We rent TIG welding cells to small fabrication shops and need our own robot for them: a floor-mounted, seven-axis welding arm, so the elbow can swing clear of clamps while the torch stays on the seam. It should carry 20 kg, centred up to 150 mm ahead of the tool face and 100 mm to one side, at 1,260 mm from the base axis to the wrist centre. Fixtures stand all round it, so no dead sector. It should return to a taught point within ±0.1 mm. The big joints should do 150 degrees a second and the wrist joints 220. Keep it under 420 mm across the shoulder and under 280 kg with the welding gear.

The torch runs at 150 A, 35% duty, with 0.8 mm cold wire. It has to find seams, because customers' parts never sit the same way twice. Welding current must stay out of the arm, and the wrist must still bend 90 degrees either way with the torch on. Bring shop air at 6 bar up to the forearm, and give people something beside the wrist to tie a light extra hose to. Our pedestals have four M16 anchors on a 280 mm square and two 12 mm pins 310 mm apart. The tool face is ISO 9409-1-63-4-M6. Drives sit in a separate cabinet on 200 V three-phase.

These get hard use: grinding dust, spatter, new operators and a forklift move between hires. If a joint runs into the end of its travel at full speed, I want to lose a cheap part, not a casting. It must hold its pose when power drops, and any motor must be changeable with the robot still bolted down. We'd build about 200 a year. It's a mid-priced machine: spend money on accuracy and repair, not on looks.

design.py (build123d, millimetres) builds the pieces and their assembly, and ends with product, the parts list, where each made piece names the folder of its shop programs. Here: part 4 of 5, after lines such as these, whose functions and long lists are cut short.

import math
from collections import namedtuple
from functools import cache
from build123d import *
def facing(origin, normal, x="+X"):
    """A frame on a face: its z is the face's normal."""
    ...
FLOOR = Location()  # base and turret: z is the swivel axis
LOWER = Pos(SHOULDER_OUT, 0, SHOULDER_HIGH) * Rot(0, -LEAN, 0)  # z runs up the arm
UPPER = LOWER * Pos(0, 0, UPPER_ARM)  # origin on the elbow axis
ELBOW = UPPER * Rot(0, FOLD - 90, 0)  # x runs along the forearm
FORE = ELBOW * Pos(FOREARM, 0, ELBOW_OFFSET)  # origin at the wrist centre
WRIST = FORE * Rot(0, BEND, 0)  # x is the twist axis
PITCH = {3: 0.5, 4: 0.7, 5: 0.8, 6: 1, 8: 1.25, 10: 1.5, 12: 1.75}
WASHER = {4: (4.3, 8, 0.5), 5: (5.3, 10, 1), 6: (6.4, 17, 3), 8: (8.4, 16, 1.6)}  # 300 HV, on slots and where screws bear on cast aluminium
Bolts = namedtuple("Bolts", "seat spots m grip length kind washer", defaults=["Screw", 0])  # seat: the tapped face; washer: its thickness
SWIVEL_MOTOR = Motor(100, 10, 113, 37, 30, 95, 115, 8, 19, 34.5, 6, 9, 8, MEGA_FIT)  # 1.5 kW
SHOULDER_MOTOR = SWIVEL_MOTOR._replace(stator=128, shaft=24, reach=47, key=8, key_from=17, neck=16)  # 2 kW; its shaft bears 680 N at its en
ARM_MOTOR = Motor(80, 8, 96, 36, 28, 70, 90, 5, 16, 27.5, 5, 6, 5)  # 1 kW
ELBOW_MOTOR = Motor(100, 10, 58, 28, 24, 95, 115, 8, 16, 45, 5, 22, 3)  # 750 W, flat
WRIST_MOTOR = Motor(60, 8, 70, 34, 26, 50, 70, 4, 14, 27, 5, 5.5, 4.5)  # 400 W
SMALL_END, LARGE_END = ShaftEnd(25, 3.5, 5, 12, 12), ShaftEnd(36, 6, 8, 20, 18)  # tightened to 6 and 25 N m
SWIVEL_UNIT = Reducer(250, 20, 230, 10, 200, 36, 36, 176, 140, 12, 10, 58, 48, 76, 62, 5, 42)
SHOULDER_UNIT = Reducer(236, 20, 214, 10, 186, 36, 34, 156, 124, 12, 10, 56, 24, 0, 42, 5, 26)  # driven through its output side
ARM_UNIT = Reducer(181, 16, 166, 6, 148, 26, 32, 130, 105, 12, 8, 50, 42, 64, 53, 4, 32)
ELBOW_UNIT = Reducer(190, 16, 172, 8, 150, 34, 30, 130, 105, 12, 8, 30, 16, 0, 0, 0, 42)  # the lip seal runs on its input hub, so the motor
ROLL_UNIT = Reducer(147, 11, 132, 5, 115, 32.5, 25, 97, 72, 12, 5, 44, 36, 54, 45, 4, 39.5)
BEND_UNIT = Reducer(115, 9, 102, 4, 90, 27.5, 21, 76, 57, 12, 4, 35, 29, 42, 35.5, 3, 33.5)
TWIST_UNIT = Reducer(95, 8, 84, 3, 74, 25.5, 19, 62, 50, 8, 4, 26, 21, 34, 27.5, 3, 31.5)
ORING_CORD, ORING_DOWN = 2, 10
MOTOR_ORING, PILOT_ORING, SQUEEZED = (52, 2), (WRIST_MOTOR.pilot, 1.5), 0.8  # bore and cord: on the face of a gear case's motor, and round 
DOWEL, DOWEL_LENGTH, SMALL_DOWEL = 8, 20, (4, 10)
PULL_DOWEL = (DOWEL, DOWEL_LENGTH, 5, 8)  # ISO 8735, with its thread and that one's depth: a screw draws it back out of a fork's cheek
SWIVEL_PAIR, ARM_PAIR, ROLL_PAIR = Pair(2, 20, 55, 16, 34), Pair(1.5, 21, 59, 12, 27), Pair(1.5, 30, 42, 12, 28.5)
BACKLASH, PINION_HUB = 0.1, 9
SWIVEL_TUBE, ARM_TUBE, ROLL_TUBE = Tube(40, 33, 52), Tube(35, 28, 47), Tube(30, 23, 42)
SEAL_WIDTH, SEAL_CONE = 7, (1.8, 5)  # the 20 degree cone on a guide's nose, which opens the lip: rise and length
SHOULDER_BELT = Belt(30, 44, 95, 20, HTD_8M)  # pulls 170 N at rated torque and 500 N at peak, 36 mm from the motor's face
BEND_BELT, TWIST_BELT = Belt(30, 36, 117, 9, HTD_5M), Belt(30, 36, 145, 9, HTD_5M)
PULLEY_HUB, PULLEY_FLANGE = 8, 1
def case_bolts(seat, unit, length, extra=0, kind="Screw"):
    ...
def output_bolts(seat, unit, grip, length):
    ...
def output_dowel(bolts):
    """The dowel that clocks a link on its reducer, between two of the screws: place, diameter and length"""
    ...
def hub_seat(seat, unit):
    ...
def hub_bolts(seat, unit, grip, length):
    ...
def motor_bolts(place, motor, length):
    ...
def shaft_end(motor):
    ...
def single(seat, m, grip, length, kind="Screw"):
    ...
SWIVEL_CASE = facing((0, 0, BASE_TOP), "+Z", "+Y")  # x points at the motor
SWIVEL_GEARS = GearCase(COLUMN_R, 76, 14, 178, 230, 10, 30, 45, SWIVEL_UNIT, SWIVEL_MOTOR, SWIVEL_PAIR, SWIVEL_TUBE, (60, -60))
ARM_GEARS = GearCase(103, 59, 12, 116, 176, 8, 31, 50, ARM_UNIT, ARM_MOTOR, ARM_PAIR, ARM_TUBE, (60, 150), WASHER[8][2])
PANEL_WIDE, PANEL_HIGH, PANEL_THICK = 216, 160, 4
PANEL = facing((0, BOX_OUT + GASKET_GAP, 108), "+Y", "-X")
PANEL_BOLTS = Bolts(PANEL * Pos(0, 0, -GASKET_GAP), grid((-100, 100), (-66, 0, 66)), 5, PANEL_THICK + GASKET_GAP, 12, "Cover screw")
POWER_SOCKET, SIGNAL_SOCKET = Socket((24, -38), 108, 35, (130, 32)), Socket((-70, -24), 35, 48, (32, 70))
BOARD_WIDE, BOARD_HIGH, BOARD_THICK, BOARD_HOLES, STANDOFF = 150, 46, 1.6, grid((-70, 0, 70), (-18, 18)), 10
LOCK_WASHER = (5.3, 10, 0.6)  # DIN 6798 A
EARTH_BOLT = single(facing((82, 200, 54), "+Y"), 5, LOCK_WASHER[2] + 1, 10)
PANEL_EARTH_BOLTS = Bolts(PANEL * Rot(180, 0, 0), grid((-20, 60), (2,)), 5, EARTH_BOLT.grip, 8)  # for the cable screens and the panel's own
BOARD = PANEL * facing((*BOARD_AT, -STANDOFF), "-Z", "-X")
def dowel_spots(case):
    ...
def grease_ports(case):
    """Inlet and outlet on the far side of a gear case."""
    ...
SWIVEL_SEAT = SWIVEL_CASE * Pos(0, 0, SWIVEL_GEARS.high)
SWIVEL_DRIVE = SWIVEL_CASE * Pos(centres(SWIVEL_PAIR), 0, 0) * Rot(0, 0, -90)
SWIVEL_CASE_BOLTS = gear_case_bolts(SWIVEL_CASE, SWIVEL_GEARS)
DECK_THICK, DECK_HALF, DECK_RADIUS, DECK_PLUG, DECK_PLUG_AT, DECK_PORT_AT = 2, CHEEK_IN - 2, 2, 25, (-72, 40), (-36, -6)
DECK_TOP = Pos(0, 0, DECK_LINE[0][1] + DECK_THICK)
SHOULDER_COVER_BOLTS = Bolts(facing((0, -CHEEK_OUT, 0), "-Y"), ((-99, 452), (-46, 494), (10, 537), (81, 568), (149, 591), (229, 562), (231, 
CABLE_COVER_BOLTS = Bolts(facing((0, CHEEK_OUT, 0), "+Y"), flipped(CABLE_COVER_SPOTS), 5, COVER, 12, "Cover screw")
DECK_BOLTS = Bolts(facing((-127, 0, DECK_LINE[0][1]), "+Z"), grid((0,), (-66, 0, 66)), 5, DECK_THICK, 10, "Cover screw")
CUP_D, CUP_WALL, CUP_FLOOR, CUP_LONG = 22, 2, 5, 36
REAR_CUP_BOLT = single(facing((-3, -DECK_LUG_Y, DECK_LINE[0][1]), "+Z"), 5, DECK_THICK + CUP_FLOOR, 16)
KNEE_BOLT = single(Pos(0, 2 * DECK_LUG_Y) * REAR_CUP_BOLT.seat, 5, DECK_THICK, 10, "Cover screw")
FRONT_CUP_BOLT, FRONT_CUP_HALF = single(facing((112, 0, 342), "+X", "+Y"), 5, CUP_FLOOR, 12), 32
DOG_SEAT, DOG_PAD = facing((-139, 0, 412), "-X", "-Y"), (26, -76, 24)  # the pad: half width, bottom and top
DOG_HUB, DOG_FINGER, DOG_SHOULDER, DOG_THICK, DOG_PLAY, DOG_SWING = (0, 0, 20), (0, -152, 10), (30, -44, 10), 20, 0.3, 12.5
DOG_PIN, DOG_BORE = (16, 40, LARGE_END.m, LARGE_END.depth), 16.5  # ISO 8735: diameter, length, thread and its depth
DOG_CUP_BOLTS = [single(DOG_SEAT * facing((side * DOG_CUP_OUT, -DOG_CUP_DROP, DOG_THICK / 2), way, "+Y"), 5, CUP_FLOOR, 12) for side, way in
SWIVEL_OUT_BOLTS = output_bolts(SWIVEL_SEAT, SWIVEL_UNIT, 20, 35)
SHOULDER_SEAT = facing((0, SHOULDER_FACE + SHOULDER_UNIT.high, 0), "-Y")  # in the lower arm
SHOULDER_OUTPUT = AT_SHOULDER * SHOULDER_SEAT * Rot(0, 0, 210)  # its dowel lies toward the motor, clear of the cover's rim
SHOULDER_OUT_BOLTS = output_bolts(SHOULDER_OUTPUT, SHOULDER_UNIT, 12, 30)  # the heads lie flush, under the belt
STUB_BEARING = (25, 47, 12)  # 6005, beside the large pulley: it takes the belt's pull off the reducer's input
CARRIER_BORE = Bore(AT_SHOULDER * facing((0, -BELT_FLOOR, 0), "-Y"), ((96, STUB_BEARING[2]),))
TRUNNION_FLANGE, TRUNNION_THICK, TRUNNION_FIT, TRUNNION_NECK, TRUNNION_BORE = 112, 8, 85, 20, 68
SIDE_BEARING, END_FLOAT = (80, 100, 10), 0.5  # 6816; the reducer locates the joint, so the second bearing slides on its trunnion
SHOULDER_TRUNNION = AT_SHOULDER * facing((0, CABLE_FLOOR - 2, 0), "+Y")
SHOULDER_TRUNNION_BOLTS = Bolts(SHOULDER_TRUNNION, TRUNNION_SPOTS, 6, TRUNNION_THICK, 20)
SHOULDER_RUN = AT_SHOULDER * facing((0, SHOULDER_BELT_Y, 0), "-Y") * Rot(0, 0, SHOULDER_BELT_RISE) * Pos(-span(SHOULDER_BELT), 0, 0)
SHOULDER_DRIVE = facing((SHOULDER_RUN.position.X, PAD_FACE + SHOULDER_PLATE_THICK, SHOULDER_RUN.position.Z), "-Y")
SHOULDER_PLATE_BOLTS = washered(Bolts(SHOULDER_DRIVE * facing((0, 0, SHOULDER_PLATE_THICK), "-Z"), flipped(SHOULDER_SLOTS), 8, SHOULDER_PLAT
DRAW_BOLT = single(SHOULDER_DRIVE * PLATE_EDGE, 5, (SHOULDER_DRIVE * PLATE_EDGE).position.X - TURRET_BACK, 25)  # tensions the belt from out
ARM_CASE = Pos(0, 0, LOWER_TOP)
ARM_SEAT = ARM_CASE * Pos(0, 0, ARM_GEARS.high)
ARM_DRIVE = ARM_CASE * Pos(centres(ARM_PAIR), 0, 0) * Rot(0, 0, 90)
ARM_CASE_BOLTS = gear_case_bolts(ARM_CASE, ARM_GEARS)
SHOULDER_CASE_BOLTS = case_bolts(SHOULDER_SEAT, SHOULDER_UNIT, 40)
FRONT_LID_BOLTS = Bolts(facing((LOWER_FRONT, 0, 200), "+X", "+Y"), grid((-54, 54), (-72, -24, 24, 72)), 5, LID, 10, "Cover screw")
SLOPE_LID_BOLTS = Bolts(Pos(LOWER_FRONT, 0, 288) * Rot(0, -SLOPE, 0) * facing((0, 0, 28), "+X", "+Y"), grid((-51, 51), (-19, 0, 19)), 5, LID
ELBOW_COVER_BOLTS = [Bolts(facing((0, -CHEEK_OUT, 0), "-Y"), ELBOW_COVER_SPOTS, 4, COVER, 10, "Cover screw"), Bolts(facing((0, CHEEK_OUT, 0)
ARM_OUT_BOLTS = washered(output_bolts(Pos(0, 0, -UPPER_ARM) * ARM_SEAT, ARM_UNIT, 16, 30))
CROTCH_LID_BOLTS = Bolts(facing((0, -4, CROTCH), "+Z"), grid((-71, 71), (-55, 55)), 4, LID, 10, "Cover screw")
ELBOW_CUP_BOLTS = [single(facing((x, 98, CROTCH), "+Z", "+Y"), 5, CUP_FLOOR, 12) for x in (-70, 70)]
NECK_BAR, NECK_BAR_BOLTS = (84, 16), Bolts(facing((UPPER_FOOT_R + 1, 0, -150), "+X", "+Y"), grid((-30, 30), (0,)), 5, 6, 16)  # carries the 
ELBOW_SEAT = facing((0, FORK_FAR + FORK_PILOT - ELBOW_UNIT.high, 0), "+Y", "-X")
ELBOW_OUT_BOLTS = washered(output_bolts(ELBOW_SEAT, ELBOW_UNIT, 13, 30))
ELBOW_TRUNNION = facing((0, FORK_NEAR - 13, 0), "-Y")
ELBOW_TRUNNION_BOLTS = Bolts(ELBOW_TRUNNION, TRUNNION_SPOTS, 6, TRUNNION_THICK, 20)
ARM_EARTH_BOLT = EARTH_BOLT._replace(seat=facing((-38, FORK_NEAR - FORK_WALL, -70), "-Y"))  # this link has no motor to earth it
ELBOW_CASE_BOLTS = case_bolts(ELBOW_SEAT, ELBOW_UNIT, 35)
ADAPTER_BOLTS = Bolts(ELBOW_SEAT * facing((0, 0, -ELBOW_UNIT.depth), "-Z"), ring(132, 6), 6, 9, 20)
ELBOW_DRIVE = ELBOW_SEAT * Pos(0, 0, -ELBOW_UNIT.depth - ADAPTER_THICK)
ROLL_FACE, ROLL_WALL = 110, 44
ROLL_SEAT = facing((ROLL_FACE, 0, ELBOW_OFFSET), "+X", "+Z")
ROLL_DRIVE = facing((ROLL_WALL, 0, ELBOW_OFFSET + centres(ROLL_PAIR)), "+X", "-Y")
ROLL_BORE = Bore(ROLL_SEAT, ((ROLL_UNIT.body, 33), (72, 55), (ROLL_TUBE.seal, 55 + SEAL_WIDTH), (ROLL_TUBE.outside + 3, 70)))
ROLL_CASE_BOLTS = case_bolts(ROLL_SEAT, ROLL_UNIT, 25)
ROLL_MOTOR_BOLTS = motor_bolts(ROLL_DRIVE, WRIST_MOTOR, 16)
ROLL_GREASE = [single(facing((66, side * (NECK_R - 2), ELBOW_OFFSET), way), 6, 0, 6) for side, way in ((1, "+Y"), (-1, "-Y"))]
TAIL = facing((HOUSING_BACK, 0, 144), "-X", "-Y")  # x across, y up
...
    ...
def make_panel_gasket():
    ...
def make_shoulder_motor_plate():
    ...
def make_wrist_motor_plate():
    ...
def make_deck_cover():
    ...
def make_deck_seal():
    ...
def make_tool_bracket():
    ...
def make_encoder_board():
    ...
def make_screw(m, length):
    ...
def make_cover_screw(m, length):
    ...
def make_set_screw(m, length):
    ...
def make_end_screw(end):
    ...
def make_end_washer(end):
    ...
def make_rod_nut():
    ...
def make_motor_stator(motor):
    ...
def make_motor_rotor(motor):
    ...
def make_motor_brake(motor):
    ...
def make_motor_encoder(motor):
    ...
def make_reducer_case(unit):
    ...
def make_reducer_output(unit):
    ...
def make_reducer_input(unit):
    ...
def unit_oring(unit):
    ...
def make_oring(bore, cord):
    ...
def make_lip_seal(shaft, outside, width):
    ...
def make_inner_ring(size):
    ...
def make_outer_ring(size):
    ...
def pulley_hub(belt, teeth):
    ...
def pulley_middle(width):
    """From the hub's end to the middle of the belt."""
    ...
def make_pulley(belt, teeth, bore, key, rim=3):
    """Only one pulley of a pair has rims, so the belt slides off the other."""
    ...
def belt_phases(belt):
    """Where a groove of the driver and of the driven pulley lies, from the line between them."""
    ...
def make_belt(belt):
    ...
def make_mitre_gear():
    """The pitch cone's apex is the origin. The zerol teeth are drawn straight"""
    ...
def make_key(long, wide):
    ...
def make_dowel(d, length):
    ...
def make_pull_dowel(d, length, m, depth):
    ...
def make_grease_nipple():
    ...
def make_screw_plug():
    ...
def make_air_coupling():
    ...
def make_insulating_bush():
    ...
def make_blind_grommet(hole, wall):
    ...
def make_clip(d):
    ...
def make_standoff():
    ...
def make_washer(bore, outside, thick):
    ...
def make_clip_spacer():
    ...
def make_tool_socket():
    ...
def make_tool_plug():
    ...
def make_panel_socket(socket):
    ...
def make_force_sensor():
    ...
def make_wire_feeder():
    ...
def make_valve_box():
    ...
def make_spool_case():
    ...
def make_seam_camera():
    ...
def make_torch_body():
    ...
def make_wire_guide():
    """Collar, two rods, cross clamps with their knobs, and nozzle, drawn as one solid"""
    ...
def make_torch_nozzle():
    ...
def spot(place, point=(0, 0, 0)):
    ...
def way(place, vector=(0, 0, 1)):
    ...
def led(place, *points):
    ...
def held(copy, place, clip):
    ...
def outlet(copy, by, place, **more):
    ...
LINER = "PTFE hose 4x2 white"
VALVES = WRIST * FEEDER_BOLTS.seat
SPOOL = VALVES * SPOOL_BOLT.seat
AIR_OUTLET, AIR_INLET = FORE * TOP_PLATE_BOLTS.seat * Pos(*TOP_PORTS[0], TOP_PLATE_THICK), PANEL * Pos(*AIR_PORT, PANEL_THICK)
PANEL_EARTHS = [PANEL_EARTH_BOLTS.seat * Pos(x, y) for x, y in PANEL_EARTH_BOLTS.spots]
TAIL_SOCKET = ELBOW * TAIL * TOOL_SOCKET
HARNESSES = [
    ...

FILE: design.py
    {
        "name": "Torch cable",
        "ends": {"torch": outlet("Torch body-1", "lead", WRIST * TORCH * TORCH_INLET), "box": outlet("Valve box-1", "lead", VALVES * BOX_FLOOR * Pos(12, 14))},
        "holds": {"coil": held("Elbow clip-3", VALVES, COIL_CLIP)},
        "runs": [
            ["torch", 340, *led(WRIST, (258, 30, 132), (268, 62, 80), (268, 40, 10), (236, 24, -38)), "coil"],
            ["coil", 760, *led(WRIST, (125, 24, -56), (66, 26, -130), (100, 28, -225), (200, 30, -288), (280, 32, -262), (280, 20, -190), (232, 0, -120)), "box"],
        ],
        "cables": [{"kind": "torch cable, black rubber", "d": 13, "from": "torch", "to": "box"}],
    },
    {
        "name": "Filler liner",
        "ends": {"feeder": outlet("Wire feeder-1", "fitting", WRIST * FEEDER_OUTLET), "nozzle": outlet("Wire guide-1", "fitting", WRIST * TORCH * WIRE_TIP * Pos(0, 0, WIRE_NOZZLE))},
        "runs": [["feeder", 335, *led(WRIST * TORCH, (-20, 58, 73), (50, 48, 56), (93, 28, -2), (90, 8, -62)), "nozzle"]],
        "cables": [{"kind": LINER, "d": 4, "from": "feeder", "to": "nozzle"}],
    },
    *[
        {"name": name, "ends": {"box": outlet("Valve box-1", by, VALVES * start), "unit": outlet(copy, by, WRIST * end)}, "runs": [["box", length, *led(WRIST, *points), "unit"]], "cables": [{"kind": kind, "d": 4, "from": "box", "to": "unit"}]}
        for name, kind, by, start, copy, end, length, points in (
            ("Sensor lead", "sensor cable, grey", "lead", facing((-12, -42, -50), "-Y"), "Force sensor-1", facing((138, -SENSOR_D / 2, 0), "-Y"), 102, [(158, -76, 10)]),
            ("Feeder lead", "motor cable, black", "lead", facing((8, -42, -24), "-Y"), "Wire feeder-1", FEEDER * facing((-28, -23, FEEDER_AXIS), "-Y"), 130, [(184, -72, 78)]),
            ("Camera lead", "camera cable, grey", "lead", facing((22, -20, -50), "+X", "+Y"), "Seam camera-1", CAMERA_BOLTS.seat * facing((-22, -8, -90), "-X", "+Y"), 150, [(262, -16, 10)]),
            ("Torch gas", "PU hose 4x2.5 white", "fitting", facing((22, -30, -24), "+X", "+Y"), "Torch body-1", TORCH * facing((0, -TORCH_D / 2, -30), "-Y"), 210, [(270, -52, 66), (318, -52, 128)]),
        )
    ],
]

# ================================================================ where the turning parts sit
def clocked(place, run, angle):
    """The place turned about its own z, so that its x points at that angle of a belt's run."""
    return Plane(place.position, x_dir=(run * Rot(0, 0, angle)).x_axis.direction, z_dir=place.z_axis.direction).location


def pinion_place(rotor, pair, high, unit):
    return rotor * Pos(0, 0, high - unit.hub_depth - pair.width - 1 - PINION_HUB)


def pulley_place(rotor, run, belt):
    return Pos(run.position - rotor.position) * rotor * Pos(0, 0, -pulley_middle(belt.width))


def radial(place, z, top):
    return place * facing((top, 0, z), "+X", "+Z")


SWIVEL_ROTOR = SWIVEL_DRIVE * Rot(0, 0, 180 / SWIVEL_PAIR.pinion + 90)
ARM_ROTOR = LOWER * ARM_DRIVE * Rot(0, 0, 180 / ARM_PAIR.pinion + 90)
ROLL_ROTOR = ELBOW * ROLL_DRIVE * Rot(0, 0, 180 / ROLL_PAIR.pinion - 90)
SHOULDER_ROTOR = clocked(SHOULDER_DRIVE, SHOULDER_RUN, belt_phases(SHOULDER_BELT)[0])
BEND_ROTOR = FORE * clocked(BEND_DRIVE, BEND_RUN, belt_phases(BEND_BELT)[0])
TWIST_ROTOR = FORE * clocked(TWIST_DRIVE, TWIST_RUN, belt_phases(TWIST_BELT)[0])
WRIST_DRIVES = [ELBOW * ROLL_DRIVE, FORE * BEND_DRIVE, FORE * TWIST_DRIVE]
SWIVEL_PINION = pinion_place(SWIVEL_ROTOR, SWIVEL_PAIR, SWIVEL_GEARS.high, SWIVEL_UNIT)
ARM_PINION = pinion_place(ARM_ROTOR, ARM_PAIR, ARM_GEARS.high, ARM_UNIT)
ROLL_PINION = pinion_place(ROLL_ROTOR, ROLL_PAIR, ROLL_FACE - ROLL_WALL, ROLL_UNIT)
STUB = clocked(SHOULDER_HUB_BOLTS.seat, SHOULDER_RUN, belt_phases(SHOULDER_BELT)[1] + 90)
SHOULDER_DRIVER = pulley_place(SHOULDER_ROTOR, SHOULDER_RUN, SHOULDER_BELT)
SHOULDER_DRIVEN = STUB * facing((0, 0, STUB_SHOULDER + 2 * pulley_middle(SHOULDER_BELT.width) - PULLEY_HUB), "-Z")
WRIST_DRIVERS = [pulley_place(BEND_ROTOR, FORE * BEND_RUN, BEND_BELT), pulley_place(TWIST_ROTOR, FORE * TWIST_RUN, TWIST_BELT)]
BEND_HUB = FORE * clocked(BEND_HUB_BOLTS.seat, BEND_RUN, belt_phases(BEND_BELT)[1])
CROSS = FORE * clocked(facing((0, 0, 0), "+Y"), TWIST_RUN, belt_phases(TWIST_BELT)[1] + 90)
CROSS_PULLEY = CROSS * Pos(0, 0, WRIST_BELT_Y - pulley_middle(TWIST_BELT.width))
MESH = (WRIST.inverse() * CROSS).x_axis.direction
TWIST_MITRE = WRIST * facing((0, 0, 0), "+X", "+Y") * Rot(0, 0, math.degrees(math.atan2(MESH.Z, MESH.X)) + 180 / MITRE_TEETH)
TWIST_INPUT = TWIST_MITRE * Pos(0, 0, TWIST_FACE)
SET_SCREWS = [  # each bears on a key
    *[radial(place, PINION_HUB / 2, key_top(motor.shaft, motor.key) + 4) for place, motor in ((SWIVEL_PINION, SWIVEL_MOTOR), (ARM_PINION, ARM_MOTOR), (ROLL_PINION, WRIST_MOTOR))],
    radial(SHOULDER_DRIVER, PULLEY_HUB / 2, key_top(SHOULDER_MOTOR.shaft, SHOULDER_MOTOR.key) + 4),
    radial(SHOULDER_DRIVEN, PULLEY_HUB / 2, key_top(STUB_D, STUB_KEY[1]) + 4),
    *[radial(place, PULLEY_HUB / 2, key_top(WRIST_MOTOR.shaft, WRIST_MOTOR.key) + 4) for place in WRIST_DRIVERS],
    radial(CROSS_PULLEY, PULLEY_HUB / 2, key_top(SHAFT_D, SHAFT_KEY[1]) + 4),
    *[radial(place, MITRE_SCREW, key_top(SHAFT_D, SHAFT_KEY[1]) + 4) for place in (CROSS, TWIST_MITRE)],
]
SHAFT_KEYS = [radial(place, z, key_top(SHAFT_D, SHAFT_KEY[1])) for place, z in ((CROSS, MITRE_KEY_AT), (CROSS, PULLEY_KEY_AT), (TWIST_MITRE, MITRE_KEY_AT))]
OUTPUT_DOWELS = [(frame * place, d, length) for frame, bolts in (
    (FLOOR, SWIVEL_OUT_BOLTS), (UPPER, ARM_OUT_BOLTS), (FORE, ROLL_OUT_BOLTS), (FORE, SPACER_BOLTS), (WRIST, BEND_OUT_BOLTS), (WRIST, TWIST_OUT_BOLTS),
) for place, d, length in [output_dowel(bolts)]]
PULL_DOWELS = [frame * output_dowel(bolts)[0] * Pos(0, 0, -DOWEL_LENGTH / 2) for frame, bolts in ((FLOOR, SHOULDER_OUT_BOLTS), (UPPER, ELBOW_OUT_BOLTS))]
DOG = DOG_SEAT * Pos(0, 0, DOG_PLAY / 2)
SMALL_ENDS = [place * Pos(0, 0, PINION_HUB + pair.width + 2) for place, pair in ((SWIVEL_PINION, SWIVEL_PAIR), (ARM_PINION, ARM_PAIR), (ROLL_PINION, ROLL_PAIR))]
LARGE_ENDS = [SHOULDER_DRIVER * Pos(0, 0, 2 * pulley_middle(SHOULDER_BELT.width) - PULLEY_HUB), SHOULDER_DRIVEN * Rot(180, 0, 0), DOG_SEAT * Pos(0, 0, DOG_THICK + DOG_PLAY)]
TRUNNIONS = [SHOULDER_TRUNNION, UPPER * ELBOW_TRUNNION]
SIDE_BEARINGS = [place * Pos(0, 0, -TRUNNION_NECK - SIDE_BEARING[2]) for place in TRUNNIONS]
GEAR_CASES = [(SWIVEL_CASE, SWIVEL_GEARS), (LOWER * ARM_CASE, ARM_GEARS)]
GREASE_PORTS = [[place * port.seat for port in grease_ports(case)] for place, case in GEAR_CASES] + [[ELBOW * port.seat for port in ROLL_GREASE], [WRIST * port.seat for port in WRIST_GREASE]]

# Every screwed joint: its body, its link's frame, and its screws.
FASTENED = {
    "swivel motor": ("base", FLOOR, motor_bolts(SWIVEL_DRIVE, SWIVEL_MOTOR, 20)),
    "swivel gear case": ("base", FLOOR, SWIVEL_CASE_BOLTS),
    "swivel case": ("base", FLOOR, case_bolts(SWIVEL_SEAT, SWIVEL_UNIT, 35)),
    "swivel wheel": ("swivel input", FLOOR, wheel_bolts(SWIVEL_SEAT, SWIVEL_PAIR, SWIVEL_UNIT)),
    "panel": ("base", FLOOR, PANEL_BOLTS),
    "power socket": ("base", FLOOR, socket_bolts(POWER_SOCKET)),
    "signal socket": ("base", FLOOR, socket_bolts(SIGNAL_SOCKET)),
    "standoffs": ("base", FLOOR, Bolts(PANEL, STANDOFF_SPOTS, 3, PANEL_THICK, 8)),
    "board": ("base", FLOOR, Bolts(BOARD, BOARD_HOLES, 3, BOARD_THICK, 6)),
    "base clip": ("base", FLOOR, clip_bolt(BASE_CLIP)),
    "earth": ("base", FLOOR, EARTH_BOLT),
    "panel earths": ("base", FLOOR, PANEL_EARTH_BOLTS),
    "swivel output": ("turret", FLOOR, SWIVEL_OUT_BOLTS),
    "shoulder output": ("turret", FLOOR, SHOULDER_OUT_BOLTS),
    "shoulder trunnion": ("turret", FLOOR, SHOULDER_TRUNNION_BOLTS),
    "shoulder motor": ("turret", FLOOR, motor_bolts(SHOULDER_DRIVE, SHOULDER_MOTOR, 18)),
    "shoulder plate": ("turret", FLOOR, SHOULDER_PLATE_BOLTS),
    "shoulder stub": ("shoulder input", FLOOR, SHOULDER_HUB_BOLTS._replace(seat=STUB)),
    "shoulder cover": ("turret", FLOOR, SHOULDER_COVER_BOLTS),
    "cable cover": ("turret", FLOOR, CABLE_COVER_BOLTS),
    "shoulder draw": ("turret", FLOOR, DRAW_BOLT),
    "deck": ("turret", FLOOR, DECK_BOLTS),
    "deck knee": ("turret", FLOOR, KNEE_BOLT),
    "near dog cup": ("turret", FLOOR, DOG_CUP_BOLTS[1]),
    "far dog cup": ("turret", FLOOR, DOG_CUP_BOLTS[0]),
    "front cup": ("turret", FLOOR, FRONT_CUP_BOLT),
    "rear cup": ("turret", FLOOR, REAR_CUP_BOLT),
    "swivel clip": ("turret", FLOOR, clip_bolt(SWIVEL_CLIP)),
    "cheek clip": ("turret", FLOOR, clip_bolt(CHEEK_CLIP)),
    "shoulder case": ("lower arm", LOWER, SHOULDER_CASE_BOLTS),
    "arm motor": ("lower arm", LOWER, motor_bolts(ARM_DRIVE, ARM_MOTOR, 20)),
    "arm gear case": ("lower arm", LOWER, ARM_CASE_BOLTS),
    "arm case": ("lower arm", LOWER, case_bolts(ARM_SEAT, ARM_UNIT, 30)),
    "arm wheel": ("arm input", LOWER, wheel_bolts(ARM_SEAT, ARM_PAIR, ARM_UNIT)),
    "front lid": ("lower arm", LOWER, FRONT_LID_BOLTS),
    "slope lid": ("lower arm", LOWER, SLOPE_LID_BOLTS),
    "lower clip": ("lower arm", LOWER, clip_bolt(LOWER_CLIP)),
    "arm output": ("upper arm", UPPER, ARM_OUT_BOLTS),
    "elbow output": ("upper arm", UPPER, ELBOW_OUT_BOLTS),
    "elbow trunnion": ("upper arm", UPPER, ELBOW_TRUNNION_BOLTS),
    "near elbow cover": ("upper arm", UPPER, ELBOW_COVER_BOLTS[0]),
    "far elbow cover": ("upper arm", UPPER, ELBOW_COVER_BOLTS[1]),
    "crotch lid": ("upper arm", UPPER, CROTCH_LID_BOLTS),
    "opening cup": ("upper arm", UPPER, ELBOW_CUP_BOLTS[0]),
    "folding cup": ("upper arm", UPPER, ELBOW_CUP_BOLTS[1]),
    "neck bar": ("upper arm", UPPER, NECK_BAR_BOLTS),
    "arm earth": ("upper arm", UPPER, ARM_EARTH_BOLT),
    "upper clip": ("upper arm", UPPER, clip_bolt(UPPER_CLIP)),
    "elbow case": ("elbow housing", ELBOW, ELBOW_CASE_BOLTS),
    "elbow flange": ("elbow housing", ELBOW, ADAPTER_BOLTS),
    "elbow motor": ("elbow housing", ELBOW, motor_bolts(ELBOW_DRIVE, ELBOW_MOTOR, 25)),
    "roll motor": ("elbow housing", ELBOW, ROLL_MOTOR_BOLTS),
    "roll case": ("elbow housing", ELBOW, ROLL_CASE_BOLTS),
    "roll wheel": ("roll input", ELBOW, wheel_bolts(ROLL_SEAT, ROLL_PAIR, ROLL_UNIT)),
    "tail top": ("elbow housing", ELBOW, TAIL_BOLTS[0]),
    "tail bottom": ("elbow housing", ELBOW, TAIL_BOLTS[1]),
    "elbow clip": ("elbow housing", ELBOW, clip_bolt(ELBOW_CLIP)),
    "roll clip": ("elbow housing", ELBOW, ROLL_CLIP_BOLT),
    "dress clip": ("elbow housing", ELBOW, clip_bolt(DRESS_CLIP)),
    "hose clip": ("elbow housing", ELBOW * TAIL, clip_bolt(HOSE_CLIP)),
    "roll output": ("forearm", FORE, ROLL_OUT_BOLTS),
    "bend case": ("forearm", FORE, CHEEK_BOLTS[0]),
    "bearing housing": ("forearm", FORE, CHEEK_BOLTS[1]),
    "bend pulley": ("bend input", FLOOR, BEND_HUB_BOLTS._replace(seat=BEND_HUB)),
    "bend motor": ("forearm", FORE, motor_bolts(BEND_DRIVE, WRIST_MOTOR, 12)),
    "twist motor": ("forearm", FORE, motor_bolts(TWIST_DRIVE, WRIST_MOTOR, 12)),
    "bend plate": ("forearm", FORE, PLATE_BOLTS[0]),
    "twist plate": ("forearm", FORE, PLATE_BOLTS[1]),
    "near forearm cover": ("forearm", FORE, FORE_COVER_BOLTS[0]),
    "far forearm cover": ("forearm", FORE, FORE_COVER_BOLTS[1]),
    "top plate": ("forearm", FORE, TOP_PLATE_BOLTS),
    "window lid": ("forearm", FORE, WINDOW_LID_BOLTS),
    "bottom lid": ("forearm", FORE, BOTTOM_LID_BOLTS),
    "fore clip": ("forearm", FORE, FORE_CLIP_BOLT),
    "bend output": ("wrist", WRIST, BEND_OUT_BOLTS),
    "cartridge": ("wrist", WRIST, CARTRIDGE_BOLTS),
    "twist case": ("wrist", WRIST, TWIST_CASE_BOLTS),
    "twist shaft": ("twist input", FLOOR, TWIST_HUB_BOLTS._replace(seat=hub_seat(TWIST_INPUT, TWIST_UNIT))),
    "twist output": ("tool", WRIST, TWIST_OUT_BOLTS),
    "sensor": ("tool", WRIST, SENSOR_BOLTS),
    "bracket": ("tool", WRIST, BRACKET_BOLTS),
    "feeder": ("tool", WRIST, FEEDER_BOLTS),
    "clamp": ("tool", WRIST, CLAMP_BOLTS),
    "pinch": ("tool", WRIST, PINCH_BOLT),
    "coil clip": ("tool", VALVES, clip_bolt(COIL_CLIP)),
    "hose arm": ("tool", VALVES, HOSE_ARM_BOLTS),
    "tool clip": ("tool", VALVES, clip_bolt(TOOL_CLIP)),
    "gather clip": ("forearm", FORE, clip_bolt(GATHER_CLIP)),
    "camera": ("tool", WRIST, CAMERA_BOLTS),
}
SCREW_PLACES, SCREW_NAMES, WASHER_PLACES, WASHER_NAMES = {}, {}, {}, {}
for label, (_, frame, bolts) in FASTENED.items():
    of_size = SCREW_PLACES.setdefault((bolts.kind, bolts.m, bolts.length), [])
    SCREW_NAMES[label] = [f"{bolts.kind} M{bolts.m}x{bolts.length}-{len(of_size) + k + 1}" for k in range(len(bolts.spots))]
    of_size += [frame * bolts.seat * Pos(x, y, bolts.grip + bolts.washer) for x, y in bolts.spots]
    if bolts.washer:
        of_size = WASHER_PLACES.setdefault(bolts.m, [])
        WASHER_NAMES[label] = [f"Washer M{bolts.m}-{len(of_size) + k + 1}" for k in range(len(bolts.spots))]
        of_size += [frame * bolts.seat * Pos(x, y, bolts.grip) for x, y in bolts.spots]


def screws(m, length):
    return [place * make_screw(m, length) for place in SCREW_PLACES["Screw", m, length]]


def washers(m):
    return [place * make_washer(*WASHER[m]) for place in WASHER_PLACES[m]]


def output_dowels(size):
    return [place * Pos(0, 0, -length / 2) * make_dowel(d, length) for place, d, length in OUTPUT_DOWELS if d == size]


def cover_screws(m, length):
    return [place * make_cover_screw(m, length) for place in SCREW_PLACES["Cover screw", m, length]]


# ================================================================ words for the product
def copies(*names):
    return [name if name[0] == "@" or name.rpartition("-")[2].isdigit() else name + "-1" for name in names]


def motor_case(name, k=1):
    return [f"{name} motor {part}-{k}" for part in ("stator", "brake", "encoder")]


def whole_motor(name, k=1):
    return [*motor_case(name, k), f"{name} motor rotor-{k}"]


def whole_reducer(name):
    return [f"{name} reducer {part}" for part in ("case", "output", "input")]


def whole_bearing(name, k=1):
    return [f"{name} bearing {part} ring-{k}" for part in ("inner", "outer")]


def put(place, travel, *names):
    """A step of the order: the pieces come in along the place's z, or from behind if the travel is negative."""
    return {"put": copies(*names), "from": way(place, (0, 0, math.copysign(1, travel))), "travel": abs(travel)}


def led_in(place, name, *moves):
    return {"put": copies(name), "path": [way(place, move) for move in moves]}


def start(*names):
    return {"put": copies(*names)}


def tighten(*labels, depth=2):
    return [put(FASTENED[label][1] * FASTENED[label][2].seat, FASTENED[label][2].length + depth, *names[label]) for label in labels for names in (WASHER_NAMES, SCREW_NAMES) if label in names]


def tighten_within(labels, *moves):
    """Screws that are brought to their holes by these further moves, and driven from there."""
    steps = tighten(*labels, depth=12)
    return [{"put": step["put"], "path": [[v * step["travel"] for v in step["from"]], *map(list, moves)]} for step in steps]


def lock(k):
    return put(SET_SCREWS[k - 1], 20, f"Set screw-{k}")


def end_pair(size, k):
    return f"{size} end washer-{k}", f"{size} end screw-{k}"


def capped(size, k):
    return [put({"Small": SMALL_ENDS, "Large": LARGE_ENDS}[size][k - 1], 25, name) for name in end_pair(size, k)]


def group(name, *steps):
    return {"group": name, "steps": list(steps)}


def threads(bolts, depth, male=False):
    return [{"male": male, "d": bolts.m, "pitch": PITCH[bolts.m], "from": spot(bolts.seat, (x, y, 0)), "to": spot(bolts.seat, (x, y, -depth))} for x, y in bolts.spots]


def made(name, material, finish, **more):
    return {name: {"folder": name.lower().replace(" ", "_"), "material": material, "finish": finish, **more}}


def bought(name, what, material, finish, grams, **more):
    return {name: {"bought": what, "material": material, "finish": finish, "grams": grams, **more}}


def motor_pieces(name, motor, rating, grams):
    what = f"AC servo motor 200 V {rating}, 5000 rpm, with shouldered and tapped shaft, oil seal, 24 V brake and absolute encoder"
    parts = (("stator", "steel", "black paint", 0.56), ("rotor", "steel", "bright steel", 0.22), ("brake", "steel", "dark grey paint", 0.18), ("encoder", "PBT-GF30", "#a02018 plastic", 0.04))
    centre = threads(single(Pos(0, 0, motor.reach), shaft_end(motor).m, 0, 0), shaft_end(motor).depth)
    return {f"{name} motor {part}": {"bought": what, "material": material, "finish": finish, "grams": round(share * grams), "threads": centre * (part == "rotor")} for part, material, finish, share in parts}


def reducer_pieces(name, unit, what, grams, finish="blackened steel"):
    back = threads(ADAPTER_BOLTS._replace(seat=facing((0, 0, -unit.depth), "-Z")), 13) if unit is ELBOW_UNIT else []
    hub = threads(hub_bolts(FLOOR, unit, 0, 0), 6) if unit.hub_circle else []
    volumes = [make(unit).volume for make in (make_reducer_case, make_reducer_output, make_reducer_input)]
    case, output, shaft = (round(grams * volume / sum(volumes)) for volume in volumes)
    return {
        **bought(f"{name} reducer case", what, "alloy steel", finish, case, threads=back),
        **bought(f"{name} reducer output", what, "bearing steel", "grey steel", output, threads=threads(output_bolts(FLOOR, unit, 0, 0), 2 * unit.out_m)),
        **bought(f"{name} reducer input", what, "alloy steel", "bright steel", shaft, threads=hub),
    }


def bearing_pieces(name, what, grams):
    return {f"{name} bearing {part} ring": {"bought": what, "material": "bearing steel", "finish": "bright steel", "grams": grams / 2} for part in ("inner", "outer")}


def pulley_piece(name, belt, teeth, bore, key, grams, rims="flanged"):
    hub = pulley_hub(belt, teeth) / 2
    screw = threads(single(radial(FLOOR, PULLEY_HUB / 2, hub), 4, 0, 0), hub - key_top(bore, key) - 0.3)
    return bought(name, f"timing pulley HTD {belt.tooth.pitch}M, {teeth} teeth, {belt.width} mm belt, {rims}, bore {bore}, keyway", "aluminium 6061", "aluminium", grams, threads=screw)


def pull_dowel_piece(name, d, length, m, depth, grams):
    return bought(name, f"hardened pull dowel {d} x {length} with M{m} inside and air flat, ISO 8735", "hardened alloy steel", "bright steel", grams, threads=threads(single(Pos(0, 0, length), m, 0, 0), depth))


def seal_piece(name, shaft, outside, width=SEAL_WIDTH):
    return bought(name, f"rotary shaft seal {shaft} x {outside} x {width}, type A, nbr", "rubber NBR", "black rubber", round(outside / 5))


def hinge(name, on, moves, place, limits=None):
    return {"name": name, "type": "hinge", "on": on, "moves": moves, "at": spot(place), "axis": way(place), **({"range": limits} if limits else {})}


def reduction(follows, drive, ratio, name):
    return {"follows": follows, "drive": drive, "ratio": ratio, "between": copies(f"{name} reducer input", f"{name} reducer {'case' if name in ('Shoulder', 'Elbow') else 'output'}"), "unit": True}


def drive(joint, name, k, rated, peak, speed, **more):
    return {"joint": joint, "by": [f"{name} motor stator-{k}", f"{name} motor rotor-{k}"], "rated": rated, "peak": peak, "speed": speed, "brake": True, **more}


CREAM, ALUMINIUM, SHEET, STEEL, GEAR_STEEL = "#dedbc0 paint", "aluminium A356", "aluminium 5052-H32", "steel C45", "alloy steel 42CrMo4"
INSULATION, CUP_ALLOY = "phenolic laminate", "aluminium 6063-T6"
BUSHES = [f"Insulating bush-{k + 1}" for k in range(len(BRACKET_BOLTS.spots))]
ACROSS = facing((0, 0, 0), "+Y")

if __name__ == "__main__":
    assembly = Compound(children=[
        FLOOR * make_base(),  # Base-1
        SWIVEL_CASE * make_swivel_gear_case(),  # Swivel gear case-1
        PANEL * make_base_panel(),  # Base panel-1
        PANEL_BOLTS.seat * make_panel_gasket(),  # Panel gasket-1
        PANEL * Pos(*POWER_SOCKET.at, PANEL_THICK) * make_panel_socket(POWER_SOCKET),  # Power socket-1
        PANEL * Pos(*SIGNAL_SOCKET.at, PANEL_THICK) * make_panel_socket(SIGNAL_SOCKET),  # Signal socket-1
        *[PANEL * Pos(x, y, -STANDOFF) * make_standoff() for x, y in STANDOFF_SPOTS],  # Standoff
        *[seat * make_washer(*LOCK_WASHER) for seat in (EARTH_BOLT.seat, UPPER * ARM_EARTH_BOLT.seat, *PANEL_EARTHS)],  # Earth lock washer
        BOARD * make_encoder_board(),  # Encoder board-1
        SWIVEL_DRIVE * make_motor_stator(SWIVEL_MOTOR),  # Swivel motor stator-1
        SWIVEL_ROTOR * make_motor_rotor(SWIVEL_MOTOR),  # Swivel motor rotor-1
        SWIVEL_DRIVE * make_motor_brake(SWIVEL_MOTOR),  # Swivel motor brake-1
        SWIVEL_DRIVE * make_motor_encoder(SWIVEL_MOTOR),  # Swivel motor encoder-1
        SWIVEL_PINION * make_swivel_pinion(),  # Swivel pinion-1
        hub_seat(SWIVEL_SEAT, SWIVEL_UNIT) * make_swivel_wheel(),  # Swivel wheel-1
        SWIVEL_SEAT * make_reducer_case(SWIVEL_UNIT),  # Swivel reducer case-1
        SWIVEL_SEAT * make_reducer_output(SWIVEL_UNIT),  # Swivel reducer output-1
        SWIVEL_SEAT * make_reducer_input(SWIVEL_UNIT),  # Swivel reducer input-1
        SWIVEL_SEAT * Pos(0, 0, -ORING_DOWN) * make_oring(*unit_oring(SWIVEL_UNIT)),  # Swivel O-ring-1
        SWIVEL_OUT_BOLTS.seat * make_swivel_guide(),  # Swivel guide-1
        SWIVEL_CASE * Pos(0, 0, SWIVEL_GEARS.floor - SEAL_WIDTH) * make_lip_seal(SWIVEL_TUBE.outside, SWIVEL_TUBE.seal, SEAL_WIDTH),  # Swivel seal-1
        FLOOR * make_turret(),  # Turret-1
        SHOULDER_COVER_BOLTS.seat * make_shoulder_cover(),  # Shoulder cover-1
        CABLE_COVER_BOLTS.seat * make_cable_cover(),  # Cable cover-1
        FLOOR * make_deck_cover(),  # Deck cover-1
        FLOOR * make_deck_seal(),  # Deck seal-1
        DOG * make_stop_dog(),  # Stop dog-1
        LARGE_ENDS[2] * Pos(0, 0, -DOG_PIN[1]) * make_pull_dowel(*DOG_PIN),  # Dog pin-1
        *[bolts.seat * Pos(0, 0, bolts.grip - CUP_FLOOR) * make_crush_cup() for bolts in (*DOG_CUP_BOLTS, FRONT_CUP_BOLT, REAR_CUP_BOLT)],  # Crush cup
        *[UPPER * bolts.seat * make_elbow_cup() for bolts in ELBOW_CUP_BOLTS],  # Elbow cup
        DECK_TOP * Pos(*DECK_PLUG_AT) * make_blind_grommet(DECK_PLUG, DECK_THICK),  # Deck grommet-1
        SHOULDER_DRIVE * make_shoulder_motor_plate(),  # Shoulder motor plate-1
        SHOULDER_DRIVE * make_motor_stator(SHOULDER_MOTOR),  # Shoulder motor stator-1
        SHOULDER_ROTOR * make_motor_rotor(SHOULDER_MOTOR),  # Shoulder motor rotor-1
        SHOULDER_DRIVE * make_motor_brake(SHOULDER_MOTOR),  # Shoulder motor brake-1
        SHOULDER_DRIVE * make_motor_encoder(SHOULDER_MOTOR),  # Shoulder motor encoder-1
        SHOULDER_DRIVER * make_pulley(SHOULDER_BELT, SHOULDER_BELT.driver, SHOULDER_MOTOR.shaft, SHOULDER_MOTOR.key, rim=0),  # Shoulder motor pulley-1
        SHOULDER_DRIVEN * make_pulley(SHOULDER_BELT, SHOULDER_BELT.driven, STUB_D, STUB_KEY[1]),  # Shoulder pulley-1
        SHOULDER_RUN * make_belt(SHOULDER_BELT),  # Shoulder belt-1
        STUB * make_shoulder_stub(),  # Shoulder stub-1
        radial(STUB, STUB_KEY_AT, key_top(STUB_D, STUB_KEY[1])) * make_key(*STUB_KEY),  # Key-1

        STUB * Pos(0, 0, STUB_JOURNAL) * make_inner_ring(STUB_BEARING),  # Stub bearing inner ring-1
        STUB * Pos(0, 0, STUB_JOURNAL) * make_outer_ring(STUB_BEARING),  # Stub bearing outer ring-1
        STUB * Pos(0, 0, STUB_JOURNAL + STUB_BEARING[2]) * make_washer(*STUB_SHIM),  # Support ring-1
        CARRIER_BORE.seat * Pos(0, 0, -STUB_BEARING[2]) * make_stub_carrier(),  # Stub carrier-1
        LOWER * SHOULDER_SEAT * make_reducer_case(SHOULDER_UNIT),  # Shoulder reducer case-1
        SHOULDER_OUTPUT * make_reducer_output(SHOULDER_UNIT),  # Shoulder reducer output-1
        STUB * hub_seat(FLOOR, SHOULDER_UNIT).inverse() * make_reducer_input(SHOULDER_UNIT),  # Shoulder reducer input-1
        *[place * make_trunnion() for place in TRUNNIONS],  # Trunnion
        *[place * make_inner_ring(SIDE_BEARING) for place in SIDE_BEARINGS],  # Side bearing inner ring
        *[place * make_outer_ring(SIDE_BEARING) for place in SIDE_BEARINGS],  # Side bearing outer ring
        LOWER * make_lower_arm(),  # Lower arm-1
        LOWER * FRONT_LID_BOLTS.seat * make_front_lid(),  # Front lid-1
        LOWER * SLOPE_LID_BOLTS.seat * make_slope_lid(),  # Slope lid-1
        LOWER * ARM_CASE * make_arm_gear_case(),  # Arm gear case-1
        LOWER * ARM_DRIVE * make_motor_stator(ARM_MOTOR),  # Arm motor stator-1
        ARM_ROTOR * make_motor_rotor(ARM_MOTOR),  # Arm motor rotor-1
        LOWER * ARM_DRIVE * make_motor_brake(ARM_MOTOR),  # Arm motor brake-1
        LOWER * ARM_DRIVE * make_motor_encoder(ARM_MOTOR),  # Arm motor encoder-1
        ARM_PINION * make_arm_pinion(),  # Arm pinion-1
        LOWER * hub_seat(ARM_SEAT, ARM_UNIT) * make_arm_wheel(),  # Arm wheel-1
        LOWER * ARM_SEAT * make_reducer_case(ARM_UNIT),  # Arm reducer case-1
        LOWER * ARM_SEAT * make_reducer_output(ARM_UNIT),  # Arm reducer output-1
        LOWER * ARM_SEAT * make_reducer_input(ARM_UNIT),  # Arm reducer input-1
        LOWER * ARM_SEAT * Pos(0, 0, -ORING_DOWN) * make_oring(*unit_oring(ARM_UNIT)),  # Arm O-ring-1
        UPPER * ARM_OUT_BOLTS.seat * make_arm_guide(),  # Arm guide-1
        LOWER * ARM_CASE * Pos(0, 0, ARM_GEARS.floor - SEAL_WIDTH) * make_lip_seal(ARM_TUBE.outside, ARM_TUBE.seal, SEAL_WIDTH),  # Arm seal-1
        UPPER * make_upper_arm(),  # Upper arm-1
        *[UPPER * bolts.seat * make_elbow_cover() for bolts in ELBOW_COVER_BOLTS],  # Elbow cover
        UPPER * CROTCH_LID_BOLTS.seat * make_crotch_lid(),  # Crotch lid-1
        UPPER * NECK_BAR_BOLTS.seat * make_neck_bar(),  # Neck bar-1
        ELBOW * make_elbow_housing(),  # Elbow housing-1
        ELBOW * TAIL * make_tail_cap(),  # Tail cap-1
        *[seat * make_blind_grommet(ACCESS_HOLE, 4) for seat in (*(ELBOW * seat for seat in ACCESS_SEATS), DECK_TOP * Pos(*DECK_PORT_AT))],  # Access grommet
        ELBOW * ELBOW_SEAT * make_reducer_case(ELBOW_UNIT),  # Elbow reducer case-1
        UPPER * ELBOW_SEAT * make_reducer_output(ELBOW_UNIT),  # Elbow reducer output-1
        ELBOW * ELBOW_SEAT * make_reducer_input(ELBOW_UNIT),  # Elbow reducer input-1
        ELBOW * ADAPTER_BOLTS.seat * make_elbow_motor_flange(),  # Elbow motor flange-1
        ELBOW * ADAPTER_BOLTS.seat * facing((0, 0, SEAL_WIDTH - 3), "-Z") * make_lip_seal(*MOTOR_SEAL),  # Elbow seal-1
        ELBOW * ELBOW_DRIVE * make_motor_stator(ELBOW_MOTOR),  # Elbow motor stator-1
        ELBOW * ELBOW_DRIVE * make_motor_rotor(ELBOW_MOTOR),  # Elbow motor rotor-1
        ELBOW * ELBOW_DRIVE * make_motor_brake(ELBOW_MOTOR),  # Elbow motor brake-1
        ELBOW * ELBOW_DRIVE * make_motor_encoder(ELBOW_MOTOR),  # Elbow motor encoder-1
        *[place * make_motor_stator(WRIST_MOTOR) for place in WRIST_DRIVES],  # Wrist motor stator
        *[place * make_motor_rotor(WRIST_MOTOR) for place in (ROLL_ROTOR, BEND_ROTOR, TWIST_ROTOR)],  # Wrist motor rotor
        *[place * make_motor_brake(WRIST_MOTOR) for place in WRIST_DRIVES],  # Wrist motor brake
        *[place * make_motor_encoder(WRIST_MOTOR) for place in WRIST_DRIVES],  # Wrist motor encoder
        *[place * Pos(0, 0, 3 + SQUEEZED * MOTOR_ORING[1] / 2) * make_oring(*MOTOR_ORING) for place in (SWIVEL_DRIVE, LOWER * ARM_DRIVE)],  # Motor O-ring
        ELBOW * ROLL_DRIVE * Pos(0, 0, SQUEEZED * PILOT_ORING[1] / 2) * make_oring(*PILOT_ORING),  # Pilot O-ring-1
        ROLL_PINION * make_roll_pinion(),  # Roll pinion-1
        ELBOW * hub_seat(ROLL_SEAT, ROLL_UNIT) * make_roll_wheel(),  # Roll wheel-1
        ELBOW * ROLL_SEAT * make_reducer_case(ROLL_UNIT),  # Roll reducer case-1
        ELBOW * ROLL_SEAT * make_reducer_output(ROLL_UNIT),  # Roll reducer output-1
        ELBOW * ROLL_SEAT * make_reducer_input(ROLL_UNIT),  # Roll reducer input-1
        ELBOW * ROLL_SEAT * Pos(0, 0, -ORING_DOWN) * make_oring(*unit_oring(ROLL_UNIT)),  # Roll O-ring-1
        FORE * ROLL_OUT_BOLTS.seat * make_roll_guide(),  # Roll guide-1
        ELBOW * ROLL_SEAT * Pos(0, 0, -ROLL_BORE.steps[2][1]) * make_lip_seal(ROLL_TUBE.outside, ROLL_TUBE.seal, SEAL_WIDTH),  # Roll seal-1
        FORE * ROLL_OUT_BOLTS.seat * make_roll_spacer(),  # Roll spacer-1
        FORE * make_forearm(),  # Forearm-1
        *[FORE * bolts.seat * make_forearm_cover() for bolts in FORE_COVER_BOLTS],  # Forearm cover
        FORE * TOP_PLATE_BOLTS.seat * make_top_plate(),  # Top plate-1
        FORE * BOTTOM_LID_BOLTS.seat * make_bottom_lid(),  # Bottom lid-1
        FORE * KEY_WINDOW * make_window_lid(),  # Window lid-1
        *[FORE * bolts.seat * make_wrist_motor_plate() for bolts in PLATE_BOLTS],  # Wrist motor plate
        *[place * make_pulley(BEND_BELT, BEND_BELT.driver, WRIST_MOTOR.shaft, WRIST_MOTOR.key) for place in WRIST_DRIVERS],  # Wrist motor pulley
        FORE * BEND_RUN * make_belt(BEND_BELT),  # Bend belt-1
        BEND_HUB * make_bend_pulley(),  # Bend pulley-1
        FORE * BEND_SEAT * make_reducer_case(BEND_UNIT),  # Bend reducer case-1
        WRIST * BEND_SEAT * make_reducer_output(BEND_UNIT),  # Bend reducer output-1
        BEND_HUB * hub_seat(FLOOR, BEND_UNIT).inverse() * make_reducer_input(BEND_UNIT),  # Bend reducer input-1
        FORE * TWIST_RUN * make_belt(TWIST_BELT),  # Twist belt-1
        CROSS_PULLEY * make_pulley(TWIST_BELT, TWIST_BELT.driven, SHAFT_D, SHAFT_KEY[1], rim=0),  # Twist pulley-1
        FORE * CHEEK_BOLTS[1].seat * make_bearing_housing(),  # Bearing housing-1
        WRIST * ACROSS * Pos(0, 0, CHEEK_BEARING_Y) * make_inner_ring(CHEEK_BEARING),  # Cheek bearing inner ring-1
        FORE * ACROSS * Pos(0, 0, CHEEK_BEARING_Y) * make_outer_ring(CHEEK_BEARING),  # Cheek bearing outer ring-1
        FORE * POST * make_rod_nut(),  # Rod nut-1
        FORE * POST_FOOT * make_rod_post(),  # Rod post-1
        FORE * POST_FOOT * ROD_SEAT * Rot(ROD_ROLL, 0, 0) * make_guide_rod(),  # Guide rod-1
        FORE * POST_FOOT * Pos(0, 0, ROD_HIGH + ROD_D / 2 + 6.4) * make_set_screw(5, 6),  # Rod set screw-1
        WRIST * make_wrist_body(),  # Wrist body-1
        WRIST * CARTRIDGE * make_bevel_cartridge(),  # Bevel cartridge-1
        *[CROSS * Pos(0, 0, y) * make_inner_ring(SHAFT_BEARING) for y in SHAFT_BEARINGS_Y],  # Shaft bearing inner ring
        *[CROSS * Pos(0, 0, y) * make_outer_ring(SHAFT_BEARING) for y in SHAFT_BEARINGS_Y],  # Shaft bearing outer ring
        *[CROSS * Pos(0, 0, y) * make_washer(*SHIM) for y in (MITRE_BACK, SHAFT_BEARINGS_Y[1] + SHAFT_BEARING[2])],  # Shim
        CROSS * make_cross_shaft(),  # Cross shaft-1
        *[place * make_key(*SHAFT_KEY) for place in SHAFT_KEYS],  # Shaft key
        *[place * make_mitre_gear() for place in (CROSS, TWIST_MITRE)],  # Mitre gear
        hub_seat(TWIST_INPUT, TWIST_UNIT) * make_twist_shaft(),  # Twist shaft-1
        WRIST * TWIST_SEAT * make_reducer_case(TWIST_UNIT),  # Twist reducer case-1
        WRIST * TWIST_SEAT * make_reducer_output(TWIST_UNIT),  # Twist reducer output-1
        TWIST_INPUT * make_reducer_input(TWIST_UNIT),  # Twist reducer input-1
        WRIST * TWIST_SEAT * Pos(0, 0, -ORING_DOWN) * make_oring(*unit_oring(TWIST_UNIT)),  # Twist O-ring-1
        WRIST * TWIST_SEAT * Pos(0, 0, TWIST_UNIT.thick) * make_wrist_cap(),  # Wrist cap-1
        WRIST * TWIST_SEAT * facing((0, 0, TWIST_UNIT.thick + CAP_LONG), "-Z") * make_lip_seal(*FLANGE_SEAL),  # Flange seal-1
        WRIST * TWIST_OUT_BOLTS.seat * make_tool_flange(),  # Tool flange-1
        WRIST * TOOL_FACE * Pos(FLANGE_CIRCLE / 2, 0, -6) * make_dowel(FLANGE_DOWEL, 10),  # Flange dowel-1
        WRIST * TOOL_FACE * make_force_sensor(),  # Force sensor-1
        WRIST * BRACKET_BOLTS.seat * make_tool_insulator(),  # Tool insulator-1
        WRIST * BRACKET_BOLTS.seat * Pos(*TOOL_PIN_SPOTS[0], -6) * make_dowel(*TOOL_PIN),  # Tool pin-1
        *[WRIST * BRACKET_BOLTS.seat * Pos(x, y, BRACKET_BOLTS.grip) * make_insulating_bush() for x, y in BRACKET_BOLTS.spots],  # Insulating bush
        WRIST * make_tool_bracket(),  # Tool bracket-1
        WRIST * FEEDER * make_wire_feeder(),  # Wire feeder-1
        VALVES * make_valve_box(),  # Valve box-1
        VALVES * BOX_FLOOR * make_hose_arm(),  # Hose arm-1
        SPOOL * make_spool_case(),  # Spool case-1
        WRIST * CAMERA_BOLTS.seat * make_seam_camera(),  # Seam camera-1
        WRIST * TORCH * make_torch_clamp(),  # Torch clamp-1
        WRIST * TORCH * make_wire_guide(),  # Wire guide-1
        WRIST * TORCH * make_torch_body(),  # Torch body-1
        WRIST * TORCH * Pos(0, 0, TORCH_TIP) * make_torch_nozzle(),  # Torch nozzle-1
        *[place * Pos(x, y, -DOWEL_LENGTH / 2) * make_dowel(DOWEL, DOWEL_LENGTH) for place, case in GEAR_CASES for x, y in dowel_spots(case)],  # Dowel
        *output_dowels(DOWEL),  # Dowel
        *[place * make_pull_dowel(*PULL_DOWEL) for place in PULL_DOWELS],  # Pull dowel
        *output_dowels(SMALL_DOWEL[0]),  # Small dowel
        *[WRIST * TORCH * Pos(x, y, -SMALL_DOWEL[1] / 2) * make_dowel(*SMALL_DOWEL) for x, y in CLAMP_DOWELS],  # Small dowel
        *[place * make_set_screw(4, 4) for place in SET_SCREWS],  # Set screw
        *[place * make_end_washer(SMALL_END) for place in SMALL_ENDS],  # Small end washer
        *[place * Pos(0, 0, SMALL_END.thick) * make_end_screw(SMALL_END) for place in SMALL_ENDS],  # Small end screw
        *[place * make_end_washer(LARGE_END) for place in LARGE_ENDS],  # Large end washer
        *[place * Pos(0, 0, LARGE_END.thick) * make_end_screw(LARGE_END) for place in LARGE_ENDS],  # Large end screw
        *[inlet * make_grease_nipple() for inlet, _ in GREASE_PORTS],  # Grease nipple
        *[outlet * make_screw_plug() for _, outlet in GREASE_PORTS],  # Screw plug
        *[place * make_air_coupling() for place in (AIR_OUTLET, AIR_INLET)],  # Air coupling
        FORE * TOP_PLATE_BOLTS.seat * Pos(*TOP_PORTS[1], TOP_PLATE_THICK) * make_screw_plug(),  # Screw plug-5
        *[clip.seat * make_clip(clip.d) for clip in (BASE_CLIP, SWIVEL_CLIP)],  # Base clip
        *[place * make_clip(LOWER_CLIP.d) for place in (CHEEK_CLIP.seat, LOWER * LOWER_CLIP.seat)],  # Shoulder clip
        *[place * make_clip(UPPER_CLIP.d) for place in (UPPER * UPPER_CLIP.seat, ELBOW * ELBOW_CLIP.seat, VALVES * COIL_CLIP.seat, ELBOW * TAIL * HOSE_CLIP.seat)],  # Elbow clip
        *[place * make_clip(ROLL_CLIP.d) for place in (FORE * FORE_CLIP.seat, ELBOW * ROLL_CLIP.seat)],  # Roll clip
        *[place * make_clip(DRESS_CLIP.d) for place in (ELBOW * DRESS_CLIP.seat, VALVES * TOOL_CLIP.seat, FORE * GATHER_CLIP.seat)],  # Dress clip
        *[place * make_clip_spacer() for place in (FORE * FORE_CLIP_BOLT.seat, ELBOW * ROLL_CLIP_BOLT.seat)],  # Clip spacer
        TAIL_SOCKET * make_tool_socket(),  # Tool socket-1
        TAIL_SOCKET * make_tool_plug(),  # Tool plug-1
        *screws(3, 6),  # Screw M3x6
        *screws(3, 8),  # Screw M3x8
        *screws(3, 10),  # Screw M3x10
        *screws(3, 25),  # Screw M3x25
        *screws(4, 10),  # Screw M4x10
        *screws(4, 12),  # Screw M4x12
        *screws(4, 16),  # Screw M4x16
        *screws(4, 20),  # Screw M4x20
        *screws(5, 8),  # Screw M5x8
        *screws(5, 10),  # Screw M5x10
        *screws(5, 12),  # Screw M5x12
        *screws(5, 16),  # Screw M5x16
        *screws(5, 20),  # Screw M5x20
        *screws(5, 25),  # Screw M5x25
        *screws(5, 30),  # Screw M5x30
        *screws(5, 40),  # Screw M5x40
        *screws(6, 16),  # Screw M6x16
        *screws(6, 20),  # Screw M6x20
        *screws(6, 25),  # Screw M6x25
        *screws(6, 30),  # Screw M6x30
        *screws(8, 18),  # Screw M8x18
        *screws(8, 20),  # Screw M8x20
        *screws(8, 25),  # Screw M8x25
        *screws(8, 30),  # Screw M8x30
        *screws(8, 35),  # Screw M8x35
        *screws(8, 50),  # Screw M8x50
        *screws(10, 30),  # Screw M10x30
        *screws(10, 35),  # Screw M10x35
        *screws(10, 40),  # Screw M10x40
        *screws(10, 45),  # Screw M10x45
        *washers(4),  # Washer M4
        *washers(5),  # Washer M5
        *washers(6),  # Washer M6
        *washers(8),  # Washer M8
        *cover_screws(4, 10),  # Cover screw M4x10
        *cover_screws(5, 10),  # Cover screw M5x10
        *cover_screws(5, 12),  # Cover screw M5x12
    ])

    links = {
        "base": [],
        "swivel rotor": ["Swivel motor rotor", "Swivel pinion", "Set screw-1", *end_pair("Small", 1)],
        "swivel input": ["Swivel reducer input", "Swivel wheel"],
        "turret": ["Turret", "Swivel reducer output", "Swivel guide", "Shoulder cover", "Cable cover", "Deck cover", "Deck seal", "Deck grommet", "Access grommet-3", *[f"Crush cup-{k}" for k in (1, 2, 3, 4)], "Dog pin", *end_pair("Large", 3), "Stub carrier", "Stub bearing outer ring", "Dowel-5", "Pull dowel-1", "Shoulder motor plate", *motor_case("Shoulder"), "Shoulder belt", "Shoulder reducer output", "Trunnion-1", "Side bearing inner ring-1", "Base clip-2", "Shoulder clip-1"],
        "dog": ["Stop dog"],
        "shoulder rotor": ["Shoulder motor rotor", "Shoulder motor pulley", "Set screw-4", *end_pair("Large", 1)],
        "shoulder input": ["Shoulder reducer input", "Shoulder stub", "Stub bearing inner ring", "Support ring", "Key", "Shoulder pulley", "Set screw-5", *end_pair("Large", 2)],
        "lower arm": ["Lower arm", "Shoulder reducer case", "Side bearing outer ring-1", "Front lid", "Slope lid", "Arm gear case", *motor_case("Arm"), "Arm reducer case", "Arm O-ring", "Motor O-ring-2", "Arm seal", "Dowel-3", "Dowel-4", "Grease nipple-2", "Screw plug-2", "Shoulder clip-2"],
        "arm rotor": ["Arm motor rotor", "Arm pinion", "Set screw-2", *end_pair("Small", 2)],
        "arm input": ["Arm reducer input", "Arm wheel"],
        "upper arm": ["Upper arm", "Arm reducer output", "Arm guide", "Elbow cover-1", "Elbow cover-2", "Crotch lid", "Elbow cup-1", "Elbow cup-2", "Neck bar", "Dowel-6", "Pull dowel-2", "Elbow reducer output", "Trunnion-2", "Side bearing inner ring-2", "Elbow clip-1", "Earth lock washer-2"],
        "elbow housing": ["Elbow housing", "Tail cap", "Access grommet-1", "Access grommet-2", "Pilot O-ring", "Elbow reducer case", "Elbow motor flange", "Elbow seal", *motor_case("Elbow"), *motor_case("Wrist"), "Side bearing outer ring-2", "Roll reducer case", "Roll O-ring", "Roll seal", "Grease nipple-3", "Screw plug-3", "Elbow clip-2", "Elbow clip-4", "Roll clip-2", "Clip spacer-2", "Dress clip", "Tool socket", "Tool plug"],
        "elbow rotor": ["Elbow motor rotor", "Elbow reducer input"],
        "roll rotor": ["Wrist motor rotor-1", "Roll pinion", "Set screw-3", *end_pair("Small", 3)],
        "roll input": ["Roll reducer input", "Roll wheel"],
        "forearm": ["Forearm", "Dress clip-3", "Roll reducer output", "Roll guide", "Roll spacer", "Forearm cover-1", "Forearm cover-2", "Top plate", "Air coupling", "Screw plug-5", "Small dowel-1", "Small dowel-2", "Rod nut", "Bottom lid", "Window lid", "Wrist motor plate-1", "Wrist motor plate-2", *motor_case("Wrist", 2), *motor_case("Wrist", 3), "Bend belt", "Twist belt", "Bend reducer case", "Bearing housing", "Cheek bearing outer ring", "Rod post", "Guide rod", "Rod set screw", "Roll clip", "Clip spacer"],
        "bend rotor": ["Wrist motor rotor-2", "Wrist motor pulley-1", "Set screw-6"],
        "bend input": ["Bend reducer input", "Bend pulley"],
        "twist rotor": ["Wrist motor rotor-3", "Wrist motor pulley-2", "Set screw-7"],
        "wrist": ["Wrist body", "Bend reducer output", "Bevel cartridge", "Cheek bearing inner ring", "Shaft bearing outer ring-1", "Shaft bearing outer ring-2", "Twist reducer case", "Twist O-ring", "Wrist cap", "Flange seal", "Small dowel-3", "Grease nipple-4", "Screw plug-4"],
        "cross shaft": ["Cross shaft", "Mitre gear-1", "Twist pulley", "Shaft bearing inner ring-1", "Shaft bearing inner ring-2", "Shim-1", "Shim-2", "Shaft key-1", "Shaft key-2", "Set screw-8", "Set screw-9"],
        "twist input": ["Twist reducer input", "Twist shaft", "Mitre gear-2", "Shaft key-3", "Set screw-10"],
        "tool": ["Tool flange", "Twist reducer output", "Flange dowel", "Force sensor", "Tool bracket", "Wire feeder", "Valve box", "Seam camera", "Torch clamp", "Torch body", "Torch nozzle", "Wire guide", "Elbow clip-3", "Tool insulator", "Tool pin", *BUSHES, "Hose arm", "Dress clip-2", "Small dowel-4", "Small dowel-5", "Small dowel-6", "Spool case"],
    }

    product = {
        "name": "Seven-axis welding robot arm, 20 kg",
        "yearly": 200,
        "pieces": {
            **made("Base", "cast iron", CREAM),
            **made("Swivel gear case", "cast iron", CREAM),
            **made("Turret", "ductile iron", CREAM),
            **{name: made(name, ALUMINIUM, CREAM)[name] for name in ("Lower arm", "Arm gear case", "Upper arm", "Elbow housing", "Tail cap", "Forearm cover", "Wrist body")},
            **made("Forearm", ALUMINIUM, CREAM, threads=threads(POST_BOLT, POST_BOLT.length)),
            **{name: made(name, SHEET, CREAM)[name] for name in ("Shoulder cover", "Cable cover", "Deck cover", "Elbow cover", "Front lid", "Slope lid", "Crotch lid", "Bottom lid", "Window lid")},
            **{name: made(name, GEAR_STEEL, "bright steel")[name] for name in ("Swivel pinion", "Arm pinion", "Roll pinion", "Swivel wheel", "Arm wheel", "Roll wheel")},
            **{name: made(name, STEEL, "bright steel")[name] for name in ("Swivel guide", "Arm guide", "Roll guide", "Trunnion", "Shoulder stub", "Stub carrier", "Bevel cartridge", "Cross shaft", "Twist shaft")},
            **{name: made(name, "aluminium 6061-T6", "aluminium")[name] for name in ("Elbow motor flange", "Bend pulley", "Bearing housing")},
            **{name: made(name, "aluminium 6061-T6", "black anodised aluminium")[name] for name in ("Roll spacer", "Wrist cap", "Torch clamp")},
            **made("Stop dog", STEEL, CREAM),
            **made("Crush cup", CUP_ALLOY, "black anodised aluminium"),
            **made("Elbow cup", CUP_ALLOY, "black anodised aluminium"),
            **made("Neck bar", STEEL, "blackened steel"),
            **made("Tool insulator", INSULATION, "black plastic"),
            **made("Hose arm", SHEET, "black anodised aluminium"),
            **made("Panel gasket", "rubber NBR", "black rubber"),
            **made("Base panel", "mild steel S235", CREAM),
            **made("Shoulder motor plate", "mild steel S235", "zinc steel"),
            **made("Wrist motor plate", "mild steel S235", "zinc steel"),
            **made("Top plate", SHEET, "dark grey paint"),
            **made("Tool bracket", SHEET, "black anodised aluminium"),
            **made("Tool flange", STEEL, "nickel"),
            **made("Rod post", STEEL, "blackened steel", threads=threads(POST_BOLT._replace(seat=FLOOR), POST_STUD, True)),
